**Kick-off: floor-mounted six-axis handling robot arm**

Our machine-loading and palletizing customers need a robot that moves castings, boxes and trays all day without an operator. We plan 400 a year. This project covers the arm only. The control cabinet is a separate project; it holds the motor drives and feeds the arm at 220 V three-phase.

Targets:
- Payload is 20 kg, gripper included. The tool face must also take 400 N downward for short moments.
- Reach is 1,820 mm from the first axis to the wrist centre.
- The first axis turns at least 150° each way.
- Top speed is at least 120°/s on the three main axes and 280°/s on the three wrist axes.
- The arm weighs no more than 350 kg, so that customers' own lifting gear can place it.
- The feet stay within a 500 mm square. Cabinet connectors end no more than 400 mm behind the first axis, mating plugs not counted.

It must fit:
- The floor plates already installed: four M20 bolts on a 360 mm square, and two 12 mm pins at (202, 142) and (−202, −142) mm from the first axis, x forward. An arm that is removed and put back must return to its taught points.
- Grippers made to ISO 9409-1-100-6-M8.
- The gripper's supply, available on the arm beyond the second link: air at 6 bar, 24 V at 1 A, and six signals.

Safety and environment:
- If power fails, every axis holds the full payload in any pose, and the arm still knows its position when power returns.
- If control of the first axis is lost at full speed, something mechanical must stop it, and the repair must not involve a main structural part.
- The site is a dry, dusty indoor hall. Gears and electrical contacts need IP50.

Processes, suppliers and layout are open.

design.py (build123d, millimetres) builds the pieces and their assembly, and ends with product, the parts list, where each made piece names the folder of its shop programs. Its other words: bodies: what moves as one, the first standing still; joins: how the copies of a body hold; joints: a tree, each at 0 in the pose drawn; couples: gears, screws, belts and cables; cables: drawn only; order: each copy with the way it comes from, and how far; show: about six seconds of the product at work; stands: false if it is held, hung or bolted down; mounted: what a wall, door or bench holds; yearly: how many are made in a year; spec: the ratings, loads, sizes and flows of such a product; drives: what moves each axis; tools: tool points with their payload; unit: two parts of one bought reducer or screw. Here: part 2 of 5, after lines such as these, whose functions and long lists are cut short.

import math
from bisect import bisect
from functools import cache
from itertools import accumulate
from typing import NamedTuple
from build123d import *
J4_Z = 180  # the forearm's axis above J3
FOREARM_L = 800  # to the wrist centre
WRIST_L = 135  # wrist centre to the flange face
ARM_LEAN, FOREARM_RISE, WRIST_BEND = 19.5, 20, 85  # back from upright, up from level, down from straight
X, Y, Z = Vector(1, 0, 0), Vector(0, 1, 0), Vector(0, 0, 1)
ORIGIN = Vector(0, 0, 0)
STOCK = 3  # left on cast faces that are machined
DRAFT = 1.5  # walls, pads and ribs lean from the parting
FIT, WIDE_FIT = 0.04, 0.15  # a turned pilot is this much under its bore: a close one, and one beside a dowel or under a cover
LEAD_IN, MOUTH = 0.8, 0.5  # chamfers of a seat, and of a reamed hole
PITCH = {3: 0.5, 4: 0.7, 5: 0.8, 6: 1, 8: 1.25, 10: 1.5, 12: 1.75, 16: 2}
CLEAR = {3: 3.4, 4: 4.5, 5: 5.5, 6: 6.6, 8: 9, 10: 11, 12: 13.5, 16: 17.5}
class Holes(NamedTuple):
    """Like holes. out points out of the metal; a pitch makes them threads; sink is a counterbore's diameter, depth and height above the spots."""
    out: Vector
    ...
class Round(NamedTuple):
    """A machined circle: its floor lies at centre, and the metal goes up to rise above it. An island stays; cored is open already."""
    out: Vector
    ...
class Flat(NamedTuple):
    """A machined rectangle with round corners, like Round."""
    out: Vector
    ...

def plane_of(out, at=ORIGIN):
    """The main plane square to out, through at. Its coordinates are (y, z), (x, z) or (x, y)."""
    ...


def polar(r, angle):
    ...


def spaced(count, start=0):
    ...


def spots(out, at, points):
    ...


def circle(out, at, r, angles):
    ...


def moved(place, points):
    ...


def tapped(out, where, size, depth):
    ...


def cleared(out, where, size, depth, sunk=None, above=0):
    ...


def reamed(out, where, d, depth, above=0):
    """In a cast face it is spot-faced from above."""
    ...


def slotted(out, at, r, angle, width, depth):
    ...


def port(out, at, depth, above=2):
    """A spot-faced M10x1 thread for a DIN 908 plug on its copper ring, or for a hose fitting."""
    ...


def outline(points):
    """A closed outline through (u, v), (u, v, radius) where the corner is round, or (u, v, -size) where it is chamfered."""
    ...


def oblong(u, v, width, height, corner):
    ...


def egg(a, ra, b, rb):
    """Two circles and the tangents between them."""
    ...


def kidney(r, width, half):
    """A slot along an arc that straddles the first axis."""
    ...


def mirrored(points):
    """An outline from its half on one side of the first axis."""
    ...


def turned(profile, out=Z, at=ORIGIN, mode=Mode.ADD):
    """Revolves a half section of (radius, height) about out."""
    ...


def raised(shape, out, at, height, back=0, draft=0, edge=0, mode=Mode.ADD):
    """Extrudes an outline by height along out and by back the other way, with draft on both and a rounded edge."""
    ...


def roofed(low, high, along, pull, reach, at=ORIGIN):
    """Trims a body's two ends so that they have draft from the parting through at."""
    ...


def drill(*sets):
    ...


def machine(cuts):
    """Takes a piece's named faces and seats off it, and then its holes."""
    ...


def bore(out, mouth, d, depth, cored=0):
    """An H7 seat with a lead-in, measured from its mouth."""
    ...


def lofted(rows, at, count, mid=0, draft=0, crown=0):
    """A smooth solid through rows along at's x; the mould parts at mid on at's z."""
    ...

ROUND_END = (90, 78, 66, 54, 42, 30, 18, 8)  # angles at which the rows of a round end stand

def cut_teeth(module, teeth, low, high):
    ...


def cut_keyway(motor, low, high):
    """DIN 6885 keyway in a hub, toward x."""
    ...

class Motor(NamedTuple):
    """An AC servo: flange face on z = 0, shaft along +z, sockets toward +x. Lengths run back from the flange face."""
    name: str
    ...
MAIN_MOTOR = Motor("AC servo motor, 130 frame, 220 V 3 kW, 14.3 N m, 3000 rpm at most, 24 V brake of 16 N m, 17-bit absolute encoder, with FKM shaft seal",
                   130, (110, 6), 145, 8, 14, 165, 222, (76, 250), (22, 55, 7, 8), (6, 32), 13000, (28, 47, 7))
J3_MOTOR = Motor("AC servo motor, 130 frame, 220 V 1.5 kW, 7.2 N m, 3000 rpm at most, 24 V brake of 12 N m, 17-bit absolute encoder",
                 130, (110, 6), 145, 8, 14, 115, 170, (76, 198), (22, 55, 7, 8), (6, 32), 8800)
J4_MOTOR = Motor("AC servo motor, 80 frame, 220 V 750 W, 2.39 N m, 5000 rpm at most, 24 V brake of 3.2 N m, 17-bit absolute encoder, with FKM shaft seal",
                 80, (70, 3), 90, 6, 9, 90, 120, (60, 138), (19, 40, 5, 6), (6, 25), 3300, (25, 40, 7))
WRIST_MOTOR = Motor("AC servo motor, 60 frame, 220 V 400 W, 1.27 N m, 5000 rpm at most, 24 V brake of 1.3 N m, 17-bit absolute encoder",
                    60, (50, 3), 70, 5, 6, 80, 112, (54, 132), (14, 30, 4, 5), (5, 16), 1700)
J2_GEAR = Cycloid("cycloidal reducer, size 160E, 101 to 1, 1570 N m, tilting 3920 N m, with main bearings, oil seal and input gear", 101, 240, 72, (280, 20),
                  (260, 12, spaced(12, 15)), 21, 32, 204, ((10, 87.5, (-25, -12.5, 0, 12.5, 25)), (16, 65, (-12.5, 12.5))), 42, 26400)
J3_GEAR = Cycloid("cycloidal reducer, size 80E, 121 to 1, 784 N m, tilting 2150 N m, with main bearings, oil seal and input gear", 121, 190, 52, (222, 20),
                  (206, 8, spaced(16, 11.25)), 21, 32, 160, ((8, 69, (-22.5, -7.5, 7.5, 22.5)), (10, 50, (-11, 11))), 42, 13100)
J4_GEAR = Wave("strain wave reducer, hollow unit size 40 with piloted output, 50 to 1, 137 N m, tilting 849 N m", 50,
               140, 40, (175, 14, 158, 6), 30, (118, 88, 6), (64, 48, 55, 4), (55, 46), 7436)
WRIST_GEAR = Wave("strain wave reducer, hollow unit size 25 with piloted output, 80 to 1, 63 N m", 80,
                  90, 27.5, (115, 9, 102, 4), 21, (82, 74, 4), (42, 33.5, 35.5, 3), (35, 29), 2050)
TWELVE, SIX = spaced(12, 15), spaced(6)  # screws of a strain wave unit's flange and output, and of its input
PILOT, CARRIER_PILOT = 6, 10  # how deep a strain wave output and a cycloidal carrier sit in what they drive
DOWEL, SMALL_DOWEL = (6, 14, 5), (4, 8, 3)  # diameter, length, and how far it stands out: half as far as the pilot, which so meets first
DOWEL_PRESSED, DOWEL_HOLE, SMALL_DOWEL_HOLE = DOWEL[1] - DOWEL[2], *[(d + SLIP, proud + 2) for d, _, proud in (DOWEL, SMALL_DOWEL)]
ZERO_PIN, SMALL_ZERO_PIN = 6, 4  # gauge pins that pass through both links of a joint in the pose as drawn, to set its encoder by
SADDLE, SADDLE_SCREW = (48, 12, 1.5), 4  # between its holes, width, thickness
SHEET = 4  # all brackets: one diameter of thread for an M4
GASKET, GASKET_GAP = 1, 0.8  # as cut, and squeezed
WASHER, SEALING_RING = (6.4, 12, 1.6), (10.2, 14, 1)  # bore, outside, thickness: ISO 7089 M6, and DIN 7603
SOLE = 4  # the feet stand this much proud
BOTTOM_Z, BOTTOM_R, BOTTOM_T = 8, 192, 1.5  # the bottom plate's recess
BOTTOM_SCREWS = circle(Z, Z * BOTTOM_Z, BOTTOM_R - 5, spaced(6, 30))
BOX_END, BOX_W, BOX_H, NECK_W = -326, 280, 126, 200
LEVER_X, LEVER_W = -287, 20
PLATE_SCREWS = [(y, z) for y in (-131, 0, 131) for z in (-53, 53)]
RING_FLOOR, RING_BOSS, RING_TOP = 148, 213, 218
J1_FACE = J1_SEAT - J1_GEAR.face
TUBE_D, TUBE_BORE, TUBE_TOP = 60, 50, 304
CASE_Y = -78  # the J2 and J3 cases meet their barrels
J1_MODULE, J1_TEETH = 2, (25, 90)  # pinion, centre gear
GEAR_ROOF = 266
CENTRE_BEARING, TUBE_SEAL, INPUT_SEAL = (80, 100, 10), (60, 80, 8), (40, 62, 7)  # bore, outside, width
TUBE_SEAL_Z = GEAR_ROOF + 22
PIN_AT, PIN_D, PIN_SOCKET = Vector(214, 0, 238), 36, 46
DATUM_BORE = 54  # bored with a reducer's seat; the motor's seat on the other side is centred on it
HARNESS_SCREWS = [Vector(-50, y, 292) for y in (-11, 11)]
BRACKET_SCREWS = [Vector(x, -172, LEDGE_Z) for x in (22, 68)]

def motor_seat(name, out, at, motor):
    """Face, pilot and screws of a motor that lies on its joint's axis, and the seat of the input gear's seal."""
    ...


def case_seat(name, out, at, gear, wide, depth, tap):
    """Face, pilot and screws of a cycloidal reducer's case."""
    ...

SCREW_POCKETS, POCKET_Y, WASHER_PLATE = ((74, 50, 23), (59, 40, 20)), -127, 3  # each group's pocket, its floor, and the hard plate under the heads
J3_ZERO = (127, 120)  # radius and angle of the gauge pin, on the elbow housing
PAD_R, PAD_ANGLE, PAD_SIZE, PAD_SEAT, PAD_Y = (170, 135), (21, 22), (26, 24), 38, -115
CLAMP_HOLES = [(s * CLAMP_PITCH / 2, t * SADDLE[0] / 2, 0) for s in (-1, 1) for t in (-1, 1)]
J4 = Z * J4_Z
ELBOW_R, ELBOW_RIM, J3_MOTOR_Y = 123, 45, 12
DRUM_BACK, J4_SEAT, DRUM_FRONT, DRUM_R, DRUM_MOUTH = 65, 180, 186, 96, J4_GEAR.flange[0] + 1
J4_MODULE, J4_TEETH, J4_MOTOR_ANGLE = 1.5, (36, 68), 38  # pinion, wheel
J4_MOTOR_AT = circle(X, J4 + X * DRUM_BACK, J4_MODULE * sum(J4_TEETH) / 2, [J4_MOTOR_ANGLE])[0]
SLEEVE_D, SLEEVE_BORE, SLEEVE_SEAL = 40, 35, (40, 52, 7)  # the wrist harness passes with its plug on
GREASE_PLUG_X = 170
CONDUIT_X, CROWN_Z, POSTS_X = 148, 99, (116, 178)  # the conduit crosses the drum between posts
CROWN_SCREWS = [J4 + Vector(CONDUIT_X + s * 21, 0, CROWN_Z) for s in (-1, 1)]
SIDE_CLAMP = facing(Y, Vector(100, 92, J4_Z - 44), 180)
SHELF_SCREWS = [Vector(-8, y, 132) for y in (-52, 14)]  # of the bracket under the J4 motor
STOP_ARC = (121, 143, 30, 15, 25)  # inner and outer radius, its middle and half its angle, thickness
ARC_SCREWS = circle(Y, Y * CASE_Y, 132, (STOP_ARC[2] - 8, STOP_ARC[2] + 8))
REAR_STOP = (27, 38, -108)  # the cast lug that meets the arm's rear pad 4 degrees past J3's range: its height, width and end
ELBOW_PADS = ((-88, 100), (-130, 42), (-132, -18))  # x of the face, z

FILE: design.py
ELBOW_HOUSING = {
    **case_seat("J3 case", -Y, Y * CASE_Y, J3_GEAR, J3_GEAR.flange[0] + 6, 44, 23),
    "J3 datum": bore(-Y, Y * (J3_MOTOR_Y - 27), DATUM_BORE, 13, 48),
    "J3 zero": reamed(-Y, circle(Y, Y * (REAR_STOP[2] + 2), J3_ZERO[0], J3_ZERO[1:]), ZERO_PIN, 10, 3),
    "stop seat": Round(-Y, (ARC_SCREWS[0] + ARC_SCREWS[1]) / 2, 88, STOCK + 1),
    "stop screws": tapped(-Y, ARC_SCREWS, 8, 17),
    # J4's spur gears run in the reducers' fluid grease, behind the motor's own seal. A fifth of the room stays air, and the outlet is plugged once the joint has run warm
    "J4 grease port": port(-Y, J4 + Vector(GREASE_PLUG_X, 2 - DRUM_R, 0), 19, 4),
    "side screws": Holes(-Y, [J4 + Vector(DRUM_BACK + 13, -69, z) for z in (-4, 28)], 5, 8, PITCH[5], (11, 0, 10)),
    "J4 grease outlet": port(-X, J4 + Vector(DRUM_BACK, -42, -20), 23, 5),
    **motor_seat("J3 motor", Y, Y * J3_MOTOR_Y, J3_MOTOR),
    "J3 grease outlet": port(Y, circle(Y, Y * (J3_MOTOR_Y - 7), 100, [135])[0], 15, 10),
    "clamp seat": Flat(Y, SIDE_CLAMP.position, (62, 76), STOCK + 1),
    "clamp screws": tapped(Y, moved(SIDE_CLAMP, CLAMP_HOLES), SADDLE_SCREW, 10),
    "drum face": Round(X, J4 + X * DRUM_FRONT, 2 * DRUM_R + 14, STOCK + 3, cored=J4_GEAR.body - 12),
    "drum mouth": bore(X, J4 + X * DRUM_FRONT, DRUM_MOUTH, DRUM_FRONT - J4_SEAT, J4_GEAR.body - 10),
    "J4 pilot": bore(X, J4 + X * J4_SEAT, J4_GEAR.body, J4_GEAR.depth + 2, J4_GEAR.body - 2 * STOCK),
    "J4 datum": bore(X, J4 + X * (DRUM_BACK + 20), SLEEVE_D + 6, 13, SLEEVE_D),
    "J4 screws": tapped(X, circle(X, J4 + X * J4_SEAT, J4_GEAR.flange[2] / 2, TWELVE), J4_GEAR.flange[3], 19),
    "J4 motor face": Flat(-X, Vector(DRUM_BACK, 42, J4_Z + 35), (144, 134), STOCK + 3),
    "J4 motor pilot": bore(-X, J4_MOTOR_AT, J4_MOTOR.pilot[0], 52),
    "sleeve seal seat": bore(-X, J4 + X * DRUM_BACK, SLEEVE_SEAL[1], SLEEVE_SEAL[2] + 1, SLEEVE_D),
    "J4 motor screws": tapped(-X, J4_MOTOR.screws(X, J4_MOTOR_AT), 6, 13),
    **{f"rear pad {k + 1}": Flat(-X, Vector(x, -22, z), (96, 30), STOCK + 3) for k, (x, z) in enumerate(ELBOW_PADS)},
    **{f"rear pad screws {k + 1}": tapped(-X, [Vector(x, y, z) for y in (-48, 4)], 6, 9) for k, (x, z) in enumerate(ELBOW_PADS)},
    "crown": Flat(Z, J4 + Vector(CONDUIT_X, 0, CROWN_Z), (100, 44), 32),
    "crown screws": tapped(Z, CROWN_SCREWS, 5, 11),
    "shelf": Flat(Z, sum(SHELF_SCREWS, X * -8) / 2, (44, 104), STOCK + 2),
    "shelf screws": tapped(Z, SHELF_SCREWS, 5, 11),
}


@cache
def elbow_outside():
    with BuildPart() as body:
        turned([(0, DRUM_BACK - 6), (70, DRUM_BACK - 6), (86, 100, 30), (88, 146, 20), (DRUM_R, 158, 6), (DRUM_R, DRUM_FRONT + 6), (0, DRUM_FRONT + 6)], X, J4)
        roofed(DRUM_BACK - STOCK - 0.5, DRUM_FRONT + STOCK + 0.5, X, Y, 105, J4)
        turned([(0, CASE_Y - STOCK), (ELBOW_R - 2, CASE_Y - STOCK), (ELBOW_R, 0), (ELBOW_R - 1.2, ELBOW_RIM, 3), (0, ELBOW_RIM)], Y)
        web = [(100, -60), (130, -2, 60), (154, 62, 40), (180, 86), (180, 160), (68, 160), (66, 146), (30, 134, 60), (-16, 124, 60), (-60, 96)]
        raised(outline(web), Y, ORIGIN, 36, 70, 2, edge=5)
        raised(Rot(0, 0, STOP_ARC[2]) * oblong(126, 0, 36, 72, 8), -Y, Y * -40, STOCK - 40 - CASE_Y, draft=DRAFT)  # seat of the stop
        raised(oblong(96, J4_MOTOR_AT.Z, 70, 100, 10), Y, ORIGIN, J4_MOTOR_AT.Y + 48, 24, 1.1, edge=8)  # gear case in front of the J4 motor
        raised(Rot(0, 0, J3_ZERO[1]) * oblong(J3_ZERO[0], 0, *REAR_STOP[:2], 5), Y, ORIGIN, 14, -REAR_STOP[2], 1.1, edge=2)
        raised(oblong(SHELF_SCREWS[0].X, SHELF_SCREWS[0].Z - 6, 26, 20, 4), Y, ORIGIN, 26, 64, 1.1, edge=2)
        raised(oblong(SIDE_CLAMP.position.X, SIDE_CLAMP.position.Z, 44, 62, 7), Y, ORIGIN, SIDE_CLAMP.position.Y + STOCK, draft=DRAFT)
        raised(oblong(CONDUIT_X, J4_Z + 88, 66, 2 * (CROWN_Z + 2 - 88), 4), Y, ORIGIN, 20, 20, DRAFT)
        raised(oblong(DRUM_FRONT - 13, J4_Z - DRUM_R - 2, 22, 22, 4), Y, ORIGIN, 14, 14, DRAFT, edge=2)  # lug under the drum
        for x in POSTS_X:
            raised(oblong(x, J4_Z + 100, 15, 58, 4), Y, ORIGIN, 40, 40, DRAFT, edge=2)
        for x, z in ELBOW_PADS:
            raised(oblong(x + 20 - STOCK, z, 40, 22, 5), Y, ORIGIN, 16, 60, DRAFT, edge=2)
        with BuildPart(mode=Mode.SUBTRACT):  # the J3 motor's pocket, with its ribs
            turned([(0, J3_MOTOR_Y + STOCK), (89, J3_MOTOR_Y + STOCK), (94, J3_MOTOR_Y - 6, 3), (109, J3_MOTOR_Y - 6, 5), (112, ELBOW_RIM + 5), (0, ELBOW_RIM + 5)], Y)
            for turn in spaced(4):
                raised(Rot(0, 0, turn) * oblong(110, 0, 30, 11, 5), Y, Y * 4, 30, draft=3, edge=2, mode=Mode.SUBTRACT)
    return body.part


@cache
def elbow_cores():
    """The J3 grease room, which reaches into the web, and the J4 gear room."""
    with BuildPart() as grease:
        r = J3_GEAR.body / 2 - STOCK
        turned([(0, CASE_Y - 35), (r - 1.5, CASE_Y - 35), (r, CASE_Y), (r, -38), (111, -36, 5), (111, -7, 5), (92, -7, 4), (86, -15, 4), (25, -15, 4), (25, J3_MOTOR_Y + STOCK), (24.5, 36), (0, 36)], Y)
        raised(outline([(92, -10, 3), (102, -10, 3), (139, 64, 30), (150, 93, 6), (134, 110, 8), (80, 110, 10), (62, 131, 8), (-8, 108, 5), (-8, 92, 5), (46, 82, 30), (82, 46, 30)]), Y, Y * -21, 16, 16, 2, edge=5)
    with BuildPart() as core:
        r, neck, step = J4_GEAR.body / 2 - STOCK, SLEEVE_D / 2 + 1, J4_SEAT - J4_GEAR.depth - 5
        turned([(0, 40), (neck, 41), (neck, DRUM_BACK + 20), (57, DRUM_BACK + 20, 3), (57, step - 12, 10), (r, step, 3), (r, DRUM_FRONT + 50), (0, DRUM_FRONT + 53)], X, J4)
        raised(outline([(104, -50), (134, -78, 8), (GREASE_PLUG_X + 5, -78, 3), (GREASE_PLUG_X + 5, -50)]), Z, J4, 7, 7, 2, edge=2)  # way for the grease, beside the reducer
        raised(egg((0, J4_Z), 34, (J4_MOTOR_AT.Y, J4_MOTOR_AT.Z), J4_MOTOR.pilot[0] / 2 - STOCK), X, X * (DRUM_BACK + 21), 25)
    return [grease.part, core.part]


def make_elbow_housing():
    with BuildPart() as elbow:
        add(elbow_outside())
        for core in elbow_cores():
            add(core, mode=Mode.SUBTRACT)
        machine(ELBOW_HOUSING)
    return elbow.part


# ---------------------------------------------------------------- forearm: x along J4
J5 = X * FOREARM_L
ROOT_X, ROOT_T, ROOT_R, ROOT_BORE, ROOT_PCD = 236, 14, 92, 116, 170
ROOT_SCREWS = [s * a for s in (-1, 1) for a in (36, 72, 108, 144)]  # a straight driver passes the side panel, the pads and the zero marks
ROOT_DOWEL = Vector(ROOT_X, 0, -ROOT_PCD / 2)
CHEEK_IN, J5_SEAT, CHEEK_OUT, CHEEK_R = -66, -72, -100, 77
BELT_PITCH, BELT_W, PULLEY_TEETH, BELT_TEETH, BELT_Y = 5, 9, 30, 112, -120
BELT_SPAN = BELT_PITCH * (BELT_TEETH - PULLEY_TEETH) / 2
J5_MOTOR_AT = Vector(FOREARM_L - BELT_SPAN, CHEEK_OUT, 0)
COVER_R, COVER_H, COVER_WALL = (63, 73), 37, 4
COVER_SCREWS = [(x, s * z) for x, z in ((633, 58.5), (740, 63.5), (845, 48)) for s in (-1, 1)] + [(J5_MOTOR_AT.X - COVER_R[0] + 6, 0)]
MOTOR_PLATE_SCREWS = [(x, z) for x in (-16, 16) for z in (-43, 43)]
OVAL_X, OVAL_Y, OVAL_L = 291, 81, 54
PANEL_SCREWS = [(x, z) for x in (445, 505) for z in (-20, 20)]
PANEL_Y, RIB_Y = -80, -54  # the panel's screws hold the wrist harness's clamp on two ribs inside
J5_ZERO = 66  # radius of the gauge pin
J5_BUFFERS, J5_BUFFER = [Vector(715, CHEEK_IN, z) for z in (-56, 56)], (25, 15, 6)  # diameter, height, seat of the screw
J5_STOP_SCREW = 8  # its head, inside the buffer, is the solid stop for the wrist's barrel
LEAD_PAD = Vector(484, 64, 0)
LEAD_SCREWS = [LEAD_PAD + Z * z for z in (-11, 11)]
FOREARM_BOSSES = ((478, -20, 76), (640, -72, 83))  # dress bosses on its back: x, y and top
FOREARM_STATIONS = [  # x, -y side, +y side, crest, half height, fullness on the +y and the -y side
    (244, -84, 84, 0, 84, 2, 2), (280, -77, 77, 0, 77, 2, 2), (340, -67, 66, 0, 67, 2, 2), (400, -64, 60, -2, 61, 2, 2.3), (460, -71, 59, -10, 67, 2.1, 2.8),
    (520, -88, 59, -24, 74, 2.3, 3.4), (580, -108, 59, -40, 77, 2.6, 4.5), (660, -116, 59, -56, 78, 3, 6), (740, -117, 59, -62, CHEEK_R, 3, 6),
]
SCARF = ((510, 64), (683, CHEEK_IN + STOCK))  # the slanted face with the window, in x and y


def root_notch(angle):
    y, z = polar(ROOT_PCD / 2, angle)
    out = Y * math.copysign(1, y) if abs(y) > abs(z) else Z * math.copysign(1, z)
    return Flat(out, Vector(ROOT_X + ROOT_T + 34, y, z) - out * 7, (68, 22), 24, 4)


FOREARM_CUTS = {
    "root face": Round(-X, X * ROOT_X, 2 * ROOT_R + 24, STOCK + 2, cored=ROOT_BORE - 12),
    "root pilot": bore(-X, X * ROOT_X, ROOT_BORE, CARRIER_PILOT + 2, ROOT_BORE - 2 * STOCK),
    "root screws": cleared(-X, circle(X, X * ROOT_X, ROOT_PCD / 2, ROOT_SCREWS), 6, ROOT_T),
    "root dowel": reamed(-X, [ROOT_DOWEL], *DOWEL_HOLE),
    **{f"screw notch {k + 1}": root_notch(a) for k, a in enumerate(ROOT_SCREWS)},
    "cover face": Flat(-Y, Vector(700, CHEEK_OUT, 0), (390, 176), STOCK + 2),
    "motor opening": Flat(-Y, J5_MOTOR_AT + Vector(4, 26, 0), (80, 68), 26.1, 10),
    "cover screws": tapped(-Y, spots(Y, Y * CHEEK_OUT, COVER_SCREWS), 4, 10),
    "motor plate screws": tapped(-Y, spots(Y, J5_MOTOR_AT, MOTOR_PLATE_SCREWS), 5, 11),
    "panel screws": cleared(-Y, spots(Y, Y * PANEL_Y, PANEL_SCREWS), 5, RIB_Y - PANEL_Y, 0, 12),
    "cheek face": Round(Y, J5 + Y * CHEEK_IN, 2 * CHEEK_R + 10, STOCK + 2, cored=WRIST_GEAR.flange[0] - 4),
    "J5 seat": Round(Y, J5 + Y * J5_SEAT, WRIST_GEAR.flange[0] + 3, CHEEK_IN - J5_SEAT + STOCK + 2),
    "J5 pilot": bore(Y, J5 + Y * J5_SEAT, WRIST_GEAR.body, J5_SEAT - CHEEK_OUT + 0.5, WRIST_GEAR.body - 2 * STOCK),
    "J5 screws": tapped(Y, circle(Y, J5 + Y * J5_SEAT, WRIST_GEAR.flange[2] / 2, TWELVE), 4, 10),
    "J5 zero": reamed(Y, moved(Location(J5, (0, WRIST_BEND, 0)), [(0, CHEEK_IN, J5_ZERO)]), SMALL_ZERO_PIN, 8),
    "buffer screws": Holes(Y, J5_BUFFERS, J5_STOP_SCREW, 2 * J5_STOP_SCREW, PITCH[J5_STOP_SCREW], (J5_BUFFER[0] + 1, 0, STOCK + 1)),
    "lead pad": Flat(Y, LEAD_PAD, (36, 50), STOCK + 2),
    "lead pad screws": tapped(Y, LEAD_SCREWS, 5, 9),
    **{f"oval pad {side}": Flat(out, X * OVAL_X + out * OVAL_Y, (26, OVAL_L + 12), STOCK + 2) for side, out in (("right", -Y), ("left", Y))},
    **{f"oval pad screws {side}": tapped(out, [X * OVAL_X + out * OVAL_Y + Z * z for z in (-18, 18)], 5, 8) for side, out in (("right", -Y), ("left", Y))},
}


def forearm_rows(stations):
    return [(x, y0, y1, crest, -high, high, near, far, near, far) for x, y0, y1, crest, high, near, far in stations]


@cache
def forearm_outside():
    end = [(FOREARM_L + CHEEK_R * math.cos(math.radians(a)), -117, 59, -62, CHEEK_R * math.sin(math.radians(a)), 3, 6) for a in ROUND_END]
    with BuildPart() as body:
        add(lofted(forearm_rows(FOREARM_STATIONS + end), Plane.XY, 40))
        plan = [(200, 130), (SCARF[0][0] - 90, 130), (*SCARF[1], 20), (900, SCARF[1][1]), (900, CHEEK_OUT - STOCK), (200, CHEEK_OUT - STOCK)]
        raised(outline(plan), Z, ORIGIN, 95, 95, 1.1, mode=Mode.INTERSECT)
        with BuildPart():  # root flange
            turned([(0, ROOT_X - 6), (ROOT_R, ROOT_X - 6), (ROOT_R, ROOT_X + ROOT_T + 4), (0, ROOT_X + ROOT_T + 4)], X)
            roofed(ROOT_X - STOCK - 0.5, ROOT_X + ROOT_T + 2, X, Z, 100)
        raised(oblong(ROOT_X + 6, 0, 14, 22, 3), Z, ORIGIN, ROOT_R + 7, ROOT_R + 7, 1.1, edge=1.5)  # zero marks
        turned([(0, 60), (COVER_R[0] + 2, 60), (COVER_R[0] + 1, 1.6 - CHEEK_OUT), (0, STOCK + 0.5 - CHEEK_OUT)], -Y, X * J5_MOTOR_AT.X)  # plinth of the cover
        raised(outline([(312, -50), (312, -72, 4), (545, -90), (545, -50)]), Z, ORIGIN, 31, 31, 2, edge=2.5)  # side panel
        with BuildPart():  # oval pads
            raised(Pos(OVAL_X, 0) * outline([(9.5, 0), (8.5, OVAL_L / 2, 8), (-8.5, OVAL_L / 2, 8), (-9.5, 0), (-8.5, -OVAL_L / 2, 8), (8.5, -OVAL_L / 2, 8)]), Y, ORIGIN, 90, 90)
            roofed(-OVAL_Y - STOCK, OVAL_Y + STOCK, Y, Z, 40, X * OVAL_X)
        raised(oblong(LEAD_PAD.X, 50, 26, 2 * (LEAD_PAD.Y + STOCK - 50), 4), Z, ORIGIN, 19, 19, 2, edge=2)
        for x, y, top in FOREARM_BOSSES:
            raised(oblong(x, y, 14, 30, 4), Z, Z * (top - 21), 21, draft=3, edge=2)
    return body.part


@cache
def forearm_cores():
    r = ROOT_BORE / 2 - STOCK
    room = [(190, -r, r, 0, r, 2, 2), (250, -r, r, 0, r, 2, 2), (300, -62, 62, 0, 63, 2, 2), (340, -59, 58, 0, 60, 2, 2), (400, -57, 53, -2, 54, 2, 2.2), (460, -63, 51, -10, 60, 2.1, 2.6),
            (520, -74, 51, -24, 66, 2.3, 3), (580, -82, 51, -34, 68, 2.6, 3.4), (664, -82, 51, -40, 68, 2.8, 3.4)]
    with BuildPart() as core:
        add(lofted(forearm_rows(room), Plane.XY, 20))
        raised(outline([(195, 130), (SCARF[0][0] - 104, 130), (658, -56), (658, -110), (195, -110)]), Z, ORIGIN, 95, 95, 1.1, mode=Mode.INTERSECT)
        for x, _ in PANEL_SCREWS[::2]:
            raised(oblong(x, RIB_Y - 20, 14, 40, 3), Z, ORIGIN, 70, 70, mode=Mode.SUBTRACT)
        window = outline(mirrored([(545, 28, 10), (561, 47, 10), (627, 47, 10), (643, 30, 10)]))
        raised(window, Y, Y * -60, 125, draft=1.1)
    with BuildPart() as hollow:  # under the belt, walled off from the open forearm
        raised(oblong(702, 0, 72, 94, 14), -Y, Y * (CHEEK_IN - 9), 70)
        roofed(CHEEK_IN - 77, CHEEK_IN - 9, Y, Z, 60, X * 702)
    with BuildPart() as eye:
        turned([(0, CHEEK_OUT - 26), (WRIST_GEAR.body / 2 - STOCK, CHEEK_OUT - 24), (WRIST_GEAR.body / 2 - STOCK, CHEEK_IN + 24), (0, CHEEK_IN + 26)], Y, J5)
    return [core.part, hollow.part, eye.part]


def make_forearm():
    with BuildPart() as forearm:
        add(forearm_outside())
        for core in forearm_cores():
            add(core, mode=Mode.SUBTRACT)
        machine(FOREARM_CUTS)
    return forearm.part


COVER_Y = CHEEK_OUT - GASKET_GAP
COVER = {
    "rim": Flat(Y, Vector(702, COVER_Y, 0), (364, 166), STOCK + 2),
    "screws": cleared(-Y, spots(Y, Y * (COVER_Y - 7), COVER_SCREWS), 4, 7, 0, 3),
}


def cover_outline(inset=0):
    return egg((J5_MOTOR_AT.X, 0), COVER_R[0] - inset, (FOREARM_L, 0), COVER_R[1] - inset)


@cache
def cover_outside():
    with BuildPart() as body:
        raised(cover_outline(), -Y, Y * (COVER_Y + 2), COVER_H + 2, draft=3, edge=8)
        for x, z in COVER_SCREWS:  # a scallop for each screw's head
            away = math.degrees(math.atan2(z, x - min(max(x, J5_MOTOR_AT.X), FOREARM_L)))
            rims = [plane_of(Y, Y * y) * egg((x, z), r, tuple(Vector(x, z) + polar(12, away))[:2], r + 5) for y, r in ((COVER_Y - 8.5, 5), (COVER_Y - COVER_H - 1, 6))]
            loft(rims, ruled=True, mode=Mode.SUBTRACT)
    return body.part


@cache
def cover_core():
    with BuildPart() as core:
        raised(cover_outline(COVER_WALL + 1), -Y, Y * (COVER_Y + 2), COVER_H + 2 - COVER_WALL, draft=3, edge=5)
        for x, z in COVER_SCREWS:  # bosses round the screws
            turned([(0, -4), (9.5, -4), (11, COVER_H), (0, COVER_H)], -Y, (x, COVER_Y, z), Mode.SUBTRACT)
    return core.part


def make_belt_cover():
    with BuildPart() as cover:
        add(cover_outside())
        add(cover_core(), mode=Mode.SUBTRACT)
        machine(COVER)
    return cover.part


# ---------------------------------------------------------------- wrist housing: J5 along y, J6 along x
J5_FACE = J5_SEAT + WRIST_GEAR.face
DISC_R, DISC_IN = 54, -39
WRIST_R, J6_MOTOR_X, J6_SEAT = 62.5, 42, 101
WRIST_PAD_Z = 71
GUARD_PAD = Vector(64, 66, 0)
GUARD_SCREWS = [GUARD_PAD + Vector(x, 0, z) for x in (-9, 9) for z in (-13, 13)]
DRESS_SCREWS = [GUARD_PAD + Vector(x, 0, z) for x in (22, 31) for z in (-13, 13)]
DRESS_SADDLE = (14, 26, 12, 1.5)  # for the gripper's lines, on the guard's front screws: bore, span, width, thickness
GUARD_TAB_Z = 50
J6_ZERO = (58.5, 8)  # floor and width of two notches, in housing and flange, that a gauge key lines up

WRIST_HOUSING = {
    "J5 face": Round(-Y, Y * (J5_FACE - PILOT), 130, 12),
    "J5 output seat": bore(-Y, Y * (J5_FACE - PILOT), WRIST_GEAR.output[0], PILOT),
    "input relief": Round(-Y, Y * (J5_FACE + 2), WRIST_GEAR.shaft[0] + 5, 2.1),
    "J5 screws": cleared(-Y, circle(Y, Y * J5_FACE, WRIST_GEAR.output[1] / 2, TWELVE), 4, DISC_IN - J5_FACE + STOCK),
    "J5 dowel": reamed(-Y, circle(Y, Y * J5_FACE, WRIST_GEAR.output[1] / 2, [0]), *SMALL_DOWEL_HOLE),
    "J5 zero": reamed(-Y, [Vector(0, J5_FACE - 2, J5_ZERO)], SMALL_ZERO_PIN, 16, 3),
    "J6 face": Round(X, X * J6_SEAT, 2 * WRIST_R + 8, STOCK + 2, cored=WRIST_GEAR.body - 12),
    "J6 pilot": bore(X, X * J6_SEAT, WRIST_GEAR.body, WRIST_GEAR.depth + 2, WRIST_GEAR.body - 2 * STOCK),
    "J6 screws": tapped(X, circle(X, X * J6_SEAT, WRIST_GEAR.flange[2] / 2, TWELVE), 4, 10),
    "motor face": Flat(-X, Vector(J6_MOTOR_X, 24, 0), (112, 150), STOCK + 2),
    "motor pilot": bore(-X, X * J6_MOTOR_X, WRIST_MOTOR.pilot[0], 16, 40),
    "motor screws": tapped(-X, WRIST_MOTOR.screws(X, X * J6_MOTOR_X), 5, 12),
    "guard tab screws": tapped(-X, [Vector(J6_MOTOR_X, 0, s * GUARD_TAB_Z) for s in (-1, 1)], 4, 9),
    "screw face": Round(Y, Y * DISC_IN, 82, STOCK + 5),
    "guard pad": Flat(Y, GUARD_PAD + X * 12, (68, 54), STOCK + 2),
    "guard screws": tapped(Y, GUARD_SCREWS, 4, 9),
    "dress screws": tapped(Y, DRESS_SCREWS, 4, 6),
    "J6 zero": Flat(Y, Vector(J6_SEAT - 3, J6_ZERO[0], 0), (18, J6_ZERO[1]), GUARD_PAD.Y - J6_ZERO[0] + 1, 3),
}


@cache
def wrist_outside():
    with BuildPart() as body:
        turned([(0, J6_MOTOR_X - 5), (WRIST_R - 1, J6_MOTOR_X - 5, 6), (WRIST_R, J6_SEAT + 5), (0, J6_SEAT + 5)], X)
        roofed(J6_MOTOR_X - STOCK, J6_SEAT + STOCK, X, Z, 70)
        with BuildPart():  # the disc on J5 and its web
            raised(egg((0, 0), DISC_R, (46, 0), DISC_R - 9), Y, Y * (J5_FACE - 12), 33)
            raised(outline([(-70, J5_FACE - PILOT - STOCK), (66, J5_FACE - PILOT - STOCK), (66, DISC_IN + STOCK), (-70, DISC_IN + STOCK)]), Z, ORIGIN, 60, 60, 1.1, mode=Mode.INTERSECT)
        raised(oblong(0, J5_FACE + 4.5, 16, 17, 3), Z, Z * (DISC_R - 9), J5_ZERO + 17 - DISC_R, draft=DRAFT, edge=2)  # lug of the gauge pin
        raised(oblong(J6_SEAT - 23, 0, 36, 26, 5), Z, ORIGIN, WRIST_PAD_Z, WRIST_PAD_Z, DRAFT, edge=3)  # a pad before and behind the barrel
        raised(oblong(GUARD_PAD.X + 11, 55, 56, 2 * (GUARD_PAD.Y + STOCK - 55), 4), Z, ORIGIN, 21, 21, 2, edge=2)
    return body.part


@cache
def wrist_core():
    with BuildPart() as core:
        r = WRIST_GEAR.body / 2 - STOCK
        turned([(0, 15), (22, 16), (22, 52), (27, 58), (r, 62, 5), (r, J6_SEAT + 35), (0, J6_SEAT + 37)], X)
    return core.part


def make_wrist_housing():
    with BuildPart() as wrist:
        add(wrist_outside())
        add(wrist_core(), mode=Mode.SUBTRACT)
        machine(WRIST_HOUSING)
    return wrist.part


# ---------------------------------------------------------------- turned pieces: half sections of (radius, z)
TUBE_PRESS, SLEEVE_PRESS = 0.09, 0.06  # over their bores
LAND_RUN = 3  # under a DIN 3760 lip seal a tube is hardened and ground, this much further each way than the seal is wide
TUBE_LAND = (TUBE_SEAL_Z - TUBE_SEAL[2] - LAND_RUN, TUBE_SEAL_Z + LAND_RUN)
CABLE_TUBE = [(TUBE_BORE / 2, RING_FLOOR - 4, -1.5), (32, RING_FLOOR - 4, -0.5), (32, RING_FLOOR), ((TUBE_D + TUBE_PRESS) / 2, RING_FLOOR), ((TUBE_D + TUBE_PRESS) / 2, J1_FACE),
              ((TUBE_D - FIT) / 2, J1_FACE + 1), ((TUBE_D - FIT) / 2, TUBE_TOP - 5), (TUBE_D / 2 - 1.8, TUBE_TOP), (TUBE_BORE / 2, TUBE_TOP, -1.5)]


def make_cable_tube():
    with BuildPart() as tube:
        turned(CABLE_TUBE)
    return tube.part


SUN_TOP, SUN_FLANGE, SUN_BORE = 246, 112, 64  # the J1 reducer's input ends in a flange
CENTRE_TEETH = (SUN_TOP - 2, GEAR_ROOF - 4)
CENTRE_R = J1_MODULE * (J1_TEETH[1] / 2 + 1)
CENTRE_SEAT = CENTRE_BEARING[0] + 0.02  # k5
CENTRE_GEAR = [(SUN_BORE / 2, SUN_TOP, -0.5), (SUN_FLANGE / 2, SUN_TOP), (SUN_FLANGE / 2, CENTRE_TEETH[0], -LEAD_IN), (CENTRE_R, CENTRE_TEETH[0], -1), (CENTRE_R, CENTRE_TEETH[1], -1),
               (42.5, CENTRE_TEETH[1]), (42.5, GEAR_ROOF), (CENTRE_SEAT / 2, GEAR_ROOF), (CENTRE_SEAT / 2, GEAR_ROOF + CENTRE_BEARING[2], -LEAD_IN), (SUN_BORE / 2, GEAR_ROOF + CENTRE_BEARING[2], -0.5)]
CENTRE_CUTS = {"screws": cleared(Z, circle(Z, Z * CENTRE_TEETH[1], 50, SIX), 6, CENTRE_TEETH[1] - SUN_TOP, 7)}


def make_centre_gear():
    with BuildPart() as gear:
        turned(CENTRE_GEAR)
        cut_teeth(J1_MODULE, J1_TEETH[1], *CENTRE_TEETH)
        machine(CENTRE_CUTS)
    return gear.part


class Pinion(NamedTuple):
    """It sits on its motor's keyed shaft, between the collar and an end washer; z runs from the motor's flange."""
    motor: Motor
    module: float
    teeth: int
    hub: float
    width: float

    @property
    def span(self):
        return self.motor.shaft[2], self.motor.shaft[1] + 1

    @property
    def profile(self):
        (low, high), r, tip = self.span, self.motor.shaft[0] / 2, self.module * (self.teeth / 2 + 1)
        return [(r, low, -0.5), (self.hub / 2, low, -0.5), (self.hub / 2, high - self.width), (tip, high - self.width, -1), (tip, high, -1), (r, high, -0.5)]


J1_PINION = Pinion(MAIN_MOTOR, J1_MODULE, J1_TEETH[0], 38, 24)
J4_PINION = Pinion(J4_MOTOR, J4_MODULE, J4_TEETH[0], 34, 15)


def pinion(sizes):
    with BuildPart() as gear:
        turned(sizes.profile)
        cut_keyway(sizes.motor, *sizes.span)
        cut_teeth(sizes.module, sizes.teeth, sizes.span[1] - sizes.width, sizes.span[1])
    return gear.part


def make_j1_pinion():
    return pinion(J1_PINION)


def make_j4_pinion():
    return pinion(J4_PINION)


PIN_L, PIN_SINK, PIN_BUFFER = PIN_SOCKET + 55, 13, (28, 30)  # the buffer's bore and length
STOP_PIN = [(CLEAR[10] / 2, 0, -0.5), ((PIN_D - FIT) / 2, 0, -1), ((PIN_D - FIT) / 2, PIN_L - PIN_BUFFER[1], -0.5), (PIN_BUFFER[0] / 2, PIN_L - PIN_BUFFER[1]), (PIN_BUFFER[0] / 2, PIN_L, -1.5),
            (8.5, PIN_L, -0.5), (8.5, PIN_L - PIN_SINK), (CLEAR[10] / 2, PIN_L - PIN_SINK)]


def make_stop_pin():
    """Its buffer takes a touch. In a runaway the stop lever bends, and presses on it with 25 kN at most."""
    with BuildPart() as pin:
        turned(STOP_PIN)
    return pin.part


J4_IN, J4_OUT = J4_SEAT - J4_GEAR.input[1], J4_SEAT + J4_GEAR.face  # along the forearm, as z is in the four pieces on J4
WHEEL_TEETH = (94, 105)
WHEEL_R = J4_MODULE * (J4_TEETH[1] / 2 + 1)
WHEEL_BORE, WHEEL_HUB = SLEEVE_D + 3, J4_GEAR.input[0] + 8
J4_WHEEL = [(WHEEL_BORE / 2, WHEEL_TEETH[0], -0.5), (WHEEL_R, WHEEL_TEETH[0], -1), (WHEEL_R, WHEEL_TEETH[1], -1), (WHEEL_HUB / 2, WHEEL_TEETH[1]), (WHEEL_HUB / 2, J4_IN + PILOT, -0.5),
            (J4_GEAR.input[0] / 2, J4_IN + PILOT, -0.5), (J4_GEAR.input[0] / 2, J4_IN), (WHEEL_BORE / 2, J4_IN, -0.5)]
WHEEL_CUTS = {"screws": cleared(-Z, circle(Z, Z * WHEEL_TEETH[0], J4_GEAR.input[2] / 2, SIX), 4, J4_IN - WHEEL_TEETH[0])}


def make_j4_wheel():
    with BuildPart() as gear:
        turned(J4_WHEEL)
        cut_teeth(J4_MODULE, J4_TEETH[1], *WHEEL_TEETH)
        machine(WHEEL_CUTS)
    return gear.part


RING_FRONT, RING_SINK, SKIRT_R = 210, 8, 66
RING_SEAT, RING_BORE, RING_RECESS = J4_SEAT + J4_GEAR.flange[1], J4_GEAR.body + 1, J4_GEAR.flange[0] + WIDE_FIT

SEAL_RING = [(RING_BORE / 2, RING_SEAT, -0.5), (RING_RECESS / 2, RING_SEAT), (RING_RECESS / 2, DRUM_FRONT + 0.3, -LEAD_IN), (DRUM_R, DRUM_FRONT + 0.3, -1), (DRUM_R, RING_FRONT, -1),
             (SKIRT_R + 0.5, RING_FRONT, -LEAD_IN), (SKIRT_R + 0.5, J4_OUT - PILOT), (RING_BORE / 2, J4_OUT - PILOT)]
POINTER_AT, POINTER_SCREWS, J4_ZERO = Vector(0, DRUM_R - 2, RING_FRONT - 8), (-6, 6), 18  # the gauge pin lies this far ahead of the screws
SEAL_RING_CUTS = {
    "screws": Holes(Z, circle(Z, Z * RING_FRONT, J4_GEAR.flange[2] / 2, TWELVE), CLEAR[6], RING_FRONT - RING_SEAT + 1, sink=(WASHER[1] + 1.5, RING_SINK, 0)),
    "pointer seat": Flat(Y, POINTER_AT - Z * 4, (52, 44), 3),
    "pointer screws": tapped(Y, [POINTER_AT + X * x for x in POINTER_SCREWS], 5, 12),
}


def make_seal_ring():
    """It clamps the J4 reducer's flange, and makes a labyrinth with the adapter in front of the reducer's own seal."""
    with BuildPart() as ring:
        turned(SEAL_RING)
        machine(SEAL_RING_CUTS)
    return ring.part


ADAPTER_R, ADAPTER_FLOOR = 94, J4_OUT + 12
ADAPTER = [(SLEEVE_D / 2, J4_OUT + 2, -0.5), (30, J4_OUT + 2), (30, J4_OUT), (J4_GEAR.output[0] / 2, J4_OUT), (J4_GEAR.output[0] / 2, J4_OUT - PILOT, -LEAD_IN),
           (SKIRT_R, J4_OUT - PILOT, -LEAD_IN), (SKIRT_R, RING_FRONT + 1), (ADAPTER_R, RING_FRONT + 1, -1), (ADAPTER_R, ROOT_X, -1), ((ROOT_BORE - WIDE_FIT) / 2, ROOT_X),
           ((ROOT_BORE - WIDE_FIT) / 2, ROOT_X + CARRIER_PILOT, -LEAD_IN), (52, ROOT_X + CARRIER_PILOT, -1), (52, ADAPTER_FLOOR), (SLEEVE_D / 2, ADAPTER_FLOOR, -LEAD_IN)]
ADAPTER_CUTS = {
    "output screws": cleared(-Z, circle(Z, Z * J4_OUT, J4_GEAR.output[1] / 2, TWELVE), J4_GEAR.output[2], ADAPTER_FLOOR - J4_OUT),
    "output dowel": slotted(-Z, Z * J4_OUT, J4_GEAR.output[1] / 2, 0, *SMALL_DOWEL_HOLE),
    "forearm screws": tapped(Z, circle(Z, Z * ROOT_X, ROOT_PCD / 2, ROOT_SCREWS), 6, 17),
    "forearm dowel": reamed(Z, [Vector(ROOT_DOWEL.Y, ROOT_DOWEL.Z, ROOT_X)], DOWEL[0], DOWEL_PRESSED),
    "J4 zero": reamed(Y, [Vector(0, ADAPTER_R - 0.5, POINTER_AT.Z + J4_ZERO)], SMALL_ZERO_PIN, 8, 1),
}


def make_forearm_adapter():
    with BuildPart() as adapter:
        turned(ADAPTER)
        machine(ADAPTER_CUTS)
    return adapter.part


SLEEVE_END, SLEEVE_SEAL_AT = DRUM_BACK - 3, DRUM_BACK + 1
SLEEVE_LAND = (SLEEVE_SEAL_AT - LAND_RUN, SLEEVE_SEAL_AT + SLEEVE_SEAL[2] + LAND_RUN)
CABLE_SLEEVE = [(SLEEVE_BORE / 2, SLEEVE_END, -0.5), (SLEEVE_D / 2 - 1.2, SLEEVE_END), ((SLEEVE_D - FIT) / 2, SLEEVE_END + 3), ((SLEEVE_D - FIT) / 2, J4_OUT + 1), ((SLEEVE_D + SLEEVE_PRESS) / 2, J4_OUT + 2),
                ((SLEEVE_D + SLEEVE_PRESS) / 2, ADAPTER_FLOOR), (SLEEVE_D / 2 + 2, ADAPTER_FLOOR), (SLEEVE_D / 2 + 2, ADAPTER_FLOOR + 4, -0.5), (SLEEVE_BORE / 2, ADAPTER_FLOOR + 4, -1.5)]


def make_cable_sleeve():
    with BuildPart() as sleeve:
        turned(CABLE_SLEEVE)
    return sleeve.part


PULLEY_R = PULLEY_TEETH * BELT_PITCH / (2 * math.pi) - 0.572  # HTD 5M
PULLEY_TEETH_Z, GROOVE = (8, 20), (3.2, 2.2)  # from the reducer's input end; a groove's width and depth
INPUT_PILOT = (WRIST_GEAR.shaft[1] - FIT) / 2
J5_PULLEY = [(8, -4, -0.5), (INPUT_PILOT, -4, -0.5), (INPUT_PILOT, 0), (20.5, 0, -0.5), (20.5, PULLEY_TEETH_Z[0]), (PULLEY_R, PULLEY_TEETH_Z[0]), (PULLEY_R, PULLEY_TEETH_Z[1], -0.5), (8, PULLEY_TEETH_Z[1], -0.5)]
PULLEY_CUTS = {"screws": cleared(Z, circle(Z, Z * PULLEY_TEETH_Z[1], WRIST_GEAR.input[2] / 2, SIX), 3, PULLEY_TEETH_Z[1])}


def cut_grooves(low, high):
    with BuildSketch(Plane.XY.offset(low), mode=Mode.PRIVATE) as grooves:
        with PolarLocations(PULLEY_R - GROOVE[1] + 3, PULLEY_TEETH):
            SlotOverall(6, GROOVE[0])
    extrude(grooves.sketch, high - low, dir=Z, mode=Mode.SUBTRACT)


def make_j5_pulley():
    with BuildPart() as pulley:
        turned(J5_PULLEY)
        cut_grooves(*PULLEY_TEETH_Z)
        machine(PULLEY_CUTS)
    return pulley.part


J6_IN, J6_OUT = J6_SEAT - WRIST_GEAR.input[1], J6_SEAT + WRIST_GEAR.face  # along J6, as z is in the four pieces on it
# An Oldham coupling takes up the offset between motor and reducer: the disc's tongues slide in slots of the hub and the coupling
OLDHAM_R, OLDHAM_GAP, TONGUE, TONGUE_PLAY = 23, 0.25, (6, 3, 16), 0.05  # a tongue's width, height and inner radius
HUB_SPAN = (J6_MOTOR_X + WRIST_MOTOR.shaft[2], J6_MOTOR_X + WRIST_MOTOR.shaft[1] + 1)  # between the motor's collar and an end washer
HUB_FACE, COUPLING_T, COUPLING_SINK = HUB_SPAN[0] + 6, 9, 3.5
COUPLING_FACE = J6_IN - COUPLING_T
DISC_SPAN = (HUB_FACE + OLDHAM_GAP, COUPLING_FACE - OLDHAM_GAP)


def oldham_slots(along, length, floor, rise):
    size = (length, TONGUE[0] + TONGUE_PLAY)
    return {f"slot {k + 1}": Flat(-Z, along * s * (TONGUE[2] + 5) + Z * floor, size if along == X else size[::-1], rise, 2) for k, s in enumerate((-1, 1))}


J6_HUB = [(WRIST_MOTOR.shaft[0] / 2, HUB_SPAN[0], -0.5), (OLDHAM_R, HUB_SPAN[0], -0.5), (OLDHAM_R, HUB_FACE, -0.5), (12, HUB_FACE), (12, HUB_SPAN[1], -0.5), (WRIST_MOTOR.shaft[0] / 2, HUB_SPAN[1], -0.5)]
HUB_CUTS = oldham_slots(X, 16, HUB_FACE + 0.5, HUB_FACE - HUB_SPAN[0] + 1)


def make_j6_hub():
    with BuildPart() as hub:
        turned(J6_HUB)
        cut_keyway(WRIST_MOTOR, *HUB_SPAN)
        machine(HUB_CUTS)
    return hub.part


J6_DISC = [(r, z, -0.3) for r, z in ((TONGUE[2], DISC_SPAN[0] - TONGUE[1]), (OLDHAM_R, DISC_SPAN[0] - TONGUE[1]), (OLDHAM_R, DISC_SPAN[1] + TONGUE[1]), (TONGUE[2], DISC_SPAN[1] + TONGUE[1]))]
DISC_CUTS = {f"{side} tongue, flank {k + 1}": Flat(out, across * s * (TONGUE[0] + 24) / 2 + Z * z, size, TONGUE[1] + 0.5, 4)
             for side, out, across, z, size in (("rear", -Z, Y, DISC_SPAN[0], (58, 24)), ("front", Z, X, DISC_SPAN[1], (24, 58))) for k, s in enumerate((-1, 1))}


def make_j6_disc():
    with BuildPart() as disc:
        turned(J6_DISC)
        machine(DISC_CUTS)
    return disc.part


J6_COUPLING = [(12.5, COUPLING_FACE, -0.5), (OLDHAM_R, COUPLING_FACE, -0.5), (OLDHAM_R, J6_IN, -0.5), (INPUT_PILOT, J6_IN), (INPUT_PILOT, J6_IN + 5, -0.5), (12.5, J6_IN + 5, -0.5)]
COUPLING_CUTS = {
    "screws": cleared(-Z, circle(Z, Z * COUPLING_FACE, WRIST_GEAR.input[2] / 2, SIX), 3, COUPLING_T, COUPLING_SINK),
    **oldham_slots(Y, 24, COUPLING_FACE + TONGUE[1] + 0.5, TONGUE[1] + 1),
}


def make_j6_coupling():
    with BuildPart() as coupling:
        turned(J6_COUPLING)
        machine(COUPLING_CUTS)
    return coupling.part


TOOL_PCD, TOOL_PILOT, TOOL_RECESS, FLANGE_SINK = 100, 125, (63, 6), 5  # ISO 9409-1-100-6-M8
TOOL_FLANGE = [(0, J6_OUT + 2), (20, J6_OUT + 2), (20, J6_OUT), (WRIST_GEAR.output[0] / 2, J6_OUT), (WRIST_GEAR.output[0] / 2, J6_OUT - PILOT, -0.5),
               ((TOOL_PILOT - FIT) / 2, J6_OUT - PILOT, -1), ((TOOL_PILOT - FIT) / 2, WRIST_L, -1), (TOOL_RECESS[0] / 2, WRIST_L, -0.5),
               (TOOL_RECESS[0] / 2, WRIST_L - TOOL_RECESS[1]), (0, WRIST_L - TOOL_RECESS[1])]
FLANGE_CUTS = {
    "output dowel": reamed(-Z, circle(Z, Z * J6_OUT, WRIST_GEAR.output[1] / 2, [0]), *SMALL_DOWEL_HOLE),
    "J6 zero": Flat(-Z, Vector(J6_ZERO[0] + 6, 0, J6_OUT + 1), (12, J6_ZERO[1]), PILOT + 2, 3),
    "output screws": cleared(Z, circle(Z, Z * WRIST_L, WRIST_GEAR.output[1] / 2, TWELVE), 4, WRIST_L - J6_OUT, FLANGE_SINK),
    "tool screws": tapped(Z, circle(Z, Z * WRIST_L, TOOL_PCD / 2, spaced(6, 30)), 8, WRIST_L - J6_OUT + PILOT + 3),
    "tool dowel": reamed(Z, circle(Z, Z * WRIST_L, TOOL_PCD / 2, [0]), 8, 9),
}


def make_tool_flange():
    with BuildPart() as flange:
        turned(TOOL_FLANGE)
        machine(FLANGE_CUTS)
    return flange.part


PAD_SLEEVE = (6.4, 9, 15)  # bore, outside, height: the screw clamps through it


def make_stop_pad():
    """A crash buffer, changed after it has been struck. Its round back lies against the cast bar, which is the stop."""
    (side, high), (_, sleeve, web), back = PAD_SIZE, PAD_SLEEVE, PAD_SEAT / 2 - 0.2
    with BuildPart() as pad:
        raised(oblong(0, 7, side, side + 14, 6), Z, ORIGIN, high, draft=2, edge=2)
        turned([(0, 0), (back, 0), (back - 0.5, high + 1), (0, high + 1)], mode=Mode.INTERSECT)
        turned([(0, -1), (sleeve / 2 - 0.25, -1), (sleeve / 2 - 0.08, web), (6.5, web), (6.8, high + 1), (0, high + 1)], mode=Mode.SUBTRACT)
    return pad.part


# ---------------------------------------------------------------- sheet pieces
class Blank(NamedTuple):
    """A flat blank on z = 0. Its bends lie across x, each given by where it starts and its angle; the inner radius is one thickness."""
    t: float
    edge: Face
    holes: list = []  # x, y, diameter
    windows: list = []  # x, y, length, width, corner
    bends: list = []
    drilled: list = []  # x, y, diameter, thread pitch or 0

    def allowance(self, angle):
        return math.radians(abs(angle)) * self.t * 1.38

    def hinge(self, x, angle):
        return Axis((x, 0, 2 * self.t if angle > 0 else -self.t), (0, -math.copysign(1, angle), 0))

    def place(self, x):
        """Where the flat at x lies once it is bent."""
        place = Location()
        for start, angle in [b for b in self.bends if b[0] < x]:
            pivot = self.hinge(start, angle).position
            place = place * Pos(pivot) * Rot(0, -angle, 0) * Pos(-pivot) * Pos(-self.allowance(angle), 0, 0)
        return place

    def under(self, x, y):
        """A place on the underside, z pointing away from the sheet."""
        return self.place(x) * Pos(x, y, 0) * Rot(180, 0, 0)

    def over(self, x, y):
        return self.place(x) * Pos(x, y, self.t)


def flat_of(blank, drilled=True):
    with BuildSketch(mode=Mode.PRIVATE) as flat:
        add(blank.edge)
        for x, y, d, *_ in blank.holes + blank.drilled * drilled:
            with Locations((x, y)):
                Circle(d / 2, mode=Mode.SUBTRACT)
        for x, y, length, width, corner in blank.windows:
            with Locations((x, y)):
                if 2 * corner < min(length, width):
                    RectangleRounded(length, width, corner, mode=Mode.SUBTRACT)
                else:
                    SlotOverall(length, width, mode=Mode.SUBTRACT)
    return flat.face()


def folded(blank):
    flat = flat_of(blank)
    ends = [-2000, *(x for start, angle in blank.bends for x in (start, start + blank.allowance(angle))), 2000]
    legs = [flat & Pos((a + b) / 2, 0) * Face.make_rect(b - a, 2000) for a, b in zip(ends[::2], ends[1::2])]
    with BuildPart() as piece:
        for leg, x in zip(legs, ends[1::2]):
            place = blank.place(x)
            extrude(place * leg, blank.t, dir=Plane(place).z_dir)
        for start, angle in blank.bends:
            across = (flat & Edge.make_line((start, -1000), (start, 1000))).edges()[0]
            with Locations(blank.place(start)):
                add(Solid.revolve(Face.extrude(across, Z * blank.t), abs(angle), blank.hinge(start, angle)))
    return piece.part


def saddle_threads(x, y, along_x=True, sizes=SADDLE):
    return [(x + s * sizes[0] / 2 * along_x, y + s * sizes[0] / 2 * (not along_x), SADDLE_SCREW, PITCH[SADDLE_SCREW]) for s in (-1, 1)]


CONNECTORS, CONNECTOR = (95, 42), ((43, 93), (35, 65), (32, 83))  # size 10B bulkhead housings: flange, cut-out and holes
SMALL_AT, SMALL_CONNECTOR = (-48, -26), ((28, 40), (22, 22), 30)  # size 3A bulkhead housing, for the power of J4 to J6
SOCKETS = BRAKE_SOCKET, AIR_INLET = (-77, -26), (-104, -26)  # for a brake release switch, and for the gripper's air
BOARD_AT, BOARD, BOARD_HOLES, STANDOFF = (-23, 19), (68, 42, 1.6), (60, 34), 8
BOARD_PLUGS = ((-22, 7), (-22, -7), (22, 7), (22, -7))  # battery and its successor; encoders 1 to 3 and 4 to 6, on plugs of a smaller series
PACK_AT, PACK, PACK_HOLES, PACK_EAR = (-87, 13), (34, 54, 18), 44, 4  # all that stands on the plate keeps 6 from the cored opening
TRUNK_SCREWS, PLATE_EARTH = [(y, -30) for y in (-19, 3)], (18, 28)
CONNECTOR_SCREWS = [(y + a * CONNECTOR[2][0] / 2, b * CONNECTOR[2][1] / 2) for y in CONNECTORS for a in (-1, 1) for b in (-1, 1)]
SMALL_SCREWS = [(SMALL_AT[0], SMALL_AT[1] + s * SMALL_CONNECTOR[2] / 2) for s in (-1, 1)]
STANDOFFS = [(BOARD_AT[0] + a * BOARD_HOLES[0] / 2, BOARD_AT[1] + b * BOARD_HOLES[1] / 2) for a in (-1, 1) for b in (-1, 1)]
PACK_SCREWS = [(PACK_AT[0] + a * PACK_HOLES / 2, PACK_AT[1]) for a in (-1, 1)]
PLATE_EDGE = oblong(0, 0, BOX_W - 2, BOX_H - SOLE - 2, 3)
PLATE_HOLES = [(y, z, CLEAR[5]) for y, z in PLATE_SCREWS]
CONNECTOR_PLATE = Blank(SHEET, PLATE_EDGE, PLATE_HOLES + [(*p, 16.2) for p in SOCKETS], [(y, 0, *CONNECTOR[1], 2) for y in CONNECTORS] + [(*SMALL_AT, *SMALL_CONNECTOR[1], 2)],
                        drilled=[(*p, 4, PITCH[4]) for p in CONNECTOR_SCREWS + PACK_SCREWS + TRUNK_SCREWS + [PLATE_EARTH]] + [(*p, 3, PITCH[3]) for p in STANDOFFS + SMALL_SCREWS])
PLATE_GASKET = Blank(GASKET, PLATE_EDGE, PLATE_HOLES, [(0, 0, BOX_W - 34, BOX_H - SOLE - 30, 4)])


def make_connector_plate():
    return folded(CONNECTOR_PLATE)


def make_plate_gasket():
    return folded(PLATE_GASKET)


BOTTOM_PLATE = Blank(BOTTOM_T, Face(Wire.make_circle(BOTTOM_R - 0.5)), [(p.X, p.Y, CLEAR[4]) for p in BOTTOM_SCREWS])


def make_bottom_plate():
    return folded(BOTTOM_PLATE)


WASHER_PLATES = [Blank(WASHER_PLATE, kidney(r, width - 2, half), [(*polar(row, a), CLEAR[size]) for size, row, angles in gear.out_screws for a in angles])
                 for gear, (r, width, half) in zip((J2_GEAR, J3_GEAR), SCREW_POCKETS)]


def make_j2_washer_plate():  # keeps the carrier screws' heads from sinking into the arm
    return folded(WASHER_PLATES[0])


def make_j3_washer_plate():
    return folded(WASHER_PLATES[1])


LEVER_L, LEVER_H, LEVER_HUB = 91, 55, 18  # ahead of its screw, above the slot's floor, and to each side of the screw
LEVER_FOOT, LEVER_BAR = (47, 22), (36, 52, 3)  # the foot's length and height; the bar's underside and top at its root, and its taper
STOP_LEVER = Blank(LEVER_W, outline([
    (-LEVER_HUB, 0, 2), (LEVER_FOOT[0], 0, 2), (*LEVER_FOOT, 2), (LEVER_HUB, LEVER_FOOT[1], 6.5), (LEVER_HUB, LEVER_BAR[0], 6.5), (LEVER_L, LEVER_BAR[0] + LEVER_BAR[2], 2),
    (LEVER_L, LEVER_BAR[1], 2), (LEVER_HUB + 3, LEVER_BAR[1], 6), (LEVER_HUB - 3, LEVER_H, 6), (-LEVER_HUB, LEVER_H, 4)]))
LEVER_HOLE = cleared(Y, [Vector(0, LEVER_H, LEVER_W / 2)], 10, LEVER_H + 2)


def make_stop_lever():
    """It stands on edge, its foot in the tower's slot. In a runaway the bar yields at its root, at 560 N m, and has taken J1's 600 J before it meets a cheek; the lever is then changed."""
    with BuildPart() as lever:
        add(folded(STOP_LEVER))
        drill(LEVER_HOLE)
    return lever.part


def stop_edge():
    inner, outer, middle, half, _ = STOP_ARC
    with BuildSketch(mode=Mode.PRIVATE) as sketch:
        with BuildLine():
            for r, way in ((outer, 1), (inner, -1)):
                CenterArc((0, 0), r, middle - way * half, 2 * way * half)
                Line(polar(outer, middle + way * half), polar(inner, middle + way * half))
        make_face()
        fillet(sketch.vertices(), 4)
    return sketch.face()


ELBOW_STOP = Blank(STOP_ARC[4], stop_edge(), drilled=[(p.X, p.Z, CLEAR[8], 0) for p in ARC_SCREWS])


def make_elbow_stop():
    return folded(ELBOW_STOP)


FOOT_HOLES = 12  # a bracket's screws from the end of its foot
BRACKET_REACH = 180  # from its foot's end to the bend; it holds the conduit well out from the arm, which widens the loop over J2
TURRET_SADDLES = [(BRACKET_REACH + 52, y) for y in (16, 100)]
TURRET_BRACKET = Blank(SHEET, outline([(0, 8, 4), (64, 8, 20), (110, 2, 20), (BRACKET_REACH + 85, 2, 4), (BRACKET_REACH + 85, 112, 4), (130, 112, 30), (64, 82, 30), (0, 82, 4)]),
                       [(FOOT_HOLES, p.X, CLEAR[6]) for p in BRACKET_SCREWS], bends=[(BRACKET_REACH, 90)], drilled=[h for p in TURRET_SADDLES for h in saddle_threads(*p)])


def make_turret_bracket():
    return folded(TURRET_BRACKET)


POST_SADDLE, POST_SKEW = (87, 0), -35  # the saddle is turned to the conduit's way
RIM_POST = Blank(SHEET, outline(mirrored([(0, 18, 5), (60, 18), (62, 22, 2), (115, 22, 5)])), [(FOOT_HOLES, y, CLEAR[6]) for y in (-10, 10)], bends=[(26, 90), (49.5, -90)],
                 drilled=[(*tuple(Vector(POST_SADDLE) + polar(s * SADDLE[0] / 2, POST_SKEW))[:2], SADDLE_SCREW, PITCH[SADDLE_SCREW]) for s in (-1, 1)])


def make_rim_post():
    return folded(RIM_POST)


CLAMP_PLATE = Blank(SHEET, oblong(-12, 0, 70, 64, 8), [(x, y, CLEAR[SADDLE_SCREW]) for x, y, _ in CLAMP_HOLES])


def make_clamp_plate():
    return folded(CLAMP_PLATE)


CROWN_SADDLE = (83, 0)
CROWN_BRACKET = Blank(SHEET, outline(mirrored([(-13, 28, 4), (13, 28, 4), (13, 17, 3), (64, 17, 3), (70, 31, 3), (96, 31, 4)])),
                      [(0, p.X - CONDUIT_X, CLEAR[5]) for p in CROWN_SCREWS], bends=[(41, -45)], drilled=saddle_threads(*CROWN_SADDLE, False))


def make_crown_bracket():
    return folded(CROWN_BRACKET)


SHORT_FOOT = 10  # from a foot's end to its screws, and from these to the bend
HARNESS_SADDLE = (76, 0)
HARNESS_BRACKET = Blank(SHEET, outline(mirrored([(0, 18, 4), (52, 18, 4), (64, 31, 4), (86, 31, 4)])), [(SHORT_FOOT, p.Y, CLEAR[5]) for p in HARNESS_SCREWS],
                        bends=[(2 * SHORT_FOOT, 90)], drilled=saddle_threads(*HARNESS_SADDLE, False))


def make_harness_bracket():  # holds the harness over the J1 tube
    return folded(HARNESS_BRACKET)


TRUNKS, TRUNK_SADDLES, TRUNK_CLIPS = (20, 14), ((34, 12, 1.5), (28, 12, 1.5)), ((150, -42), (132, -6))  # power, signal
TRUNK_Y = sum(y for y, _ in TRUNK_SCREWS) / 2
TRUNK_BRACKET = Blank(SHEET, outline([(0, -20, 4), (70, -20, 10), (130, -66, 8), (160, -66, 5), (160, 20, 5), (0, 20, 4)]), [(SHORT_FOOT, TRUNK_Y - y, CLEAR[4]) for y, _ in TRUNK_SCREWS],
                      bends=[(2 * SHORT_FOOT, 90)], drilled=[h for at, sizes in zip(TRUNK_CLIPS, TRUNK_SADDLES) for h in saddle_threads(*at, False, sizes)])


def make_trunk_bracket():  # takes the trunks' pull and twist off the connectors
    return folded(TRUNK_BRACKET)


POINTER_POST = 12
ZERO_POINTER = Blank(SHEET, outline(mirrored([(-8, 14, 3), (9, 14, 3), (26, 4, 3)])), [(0, y, CLEAR[5]) for y in POINTER_SCREWS], drilled=[(J4_ZERO, 0, SMALL_ZERO_PIN, 0)])


def make_zero_pointer():
    return folded(ZERO_POINTER)


MOTOR_PLATE = Blank(5, outline(mirrored([(-41, 37, 6), (-23, 50, 6), (23, 50, 6), (49, 37, 6)])), [(0, 0, WRIST_MOTOR.pilot[0] + 0.2)],
                    [(x, z, 10, CLEAR[5], CLEAR[5] / 2) for x, z in MOTOR_PLATE_SCREWS],  # slots set the belt's tension
                    drilled=[(p.X, p.Y, 5, PITCH[5]) for p in WRIST_MOTOR.screws(Z, ORIGIN)])


def make_j5_motor_plate():
    return folded(MOTOR_PLATE)


COVER_GASKET = Blank(GASKET, cover_outline(), [(x, z, CLEAR[4]) for x, z in COVER_SCREWS])


def make_cover_gasket():
    with BuildPart() as gasket:
        add(folded(COVER_GASKET))
        with BuildSketch():
            add(cover_outline(COVER_WALL + 1))
            with Locations(*COVER_SCREWS):
                Circle(7, mode=Mode.SUBTRACT)
        extrude(amount=GASKET, mode=Mode.SUBTRACT)
    return gasket.part
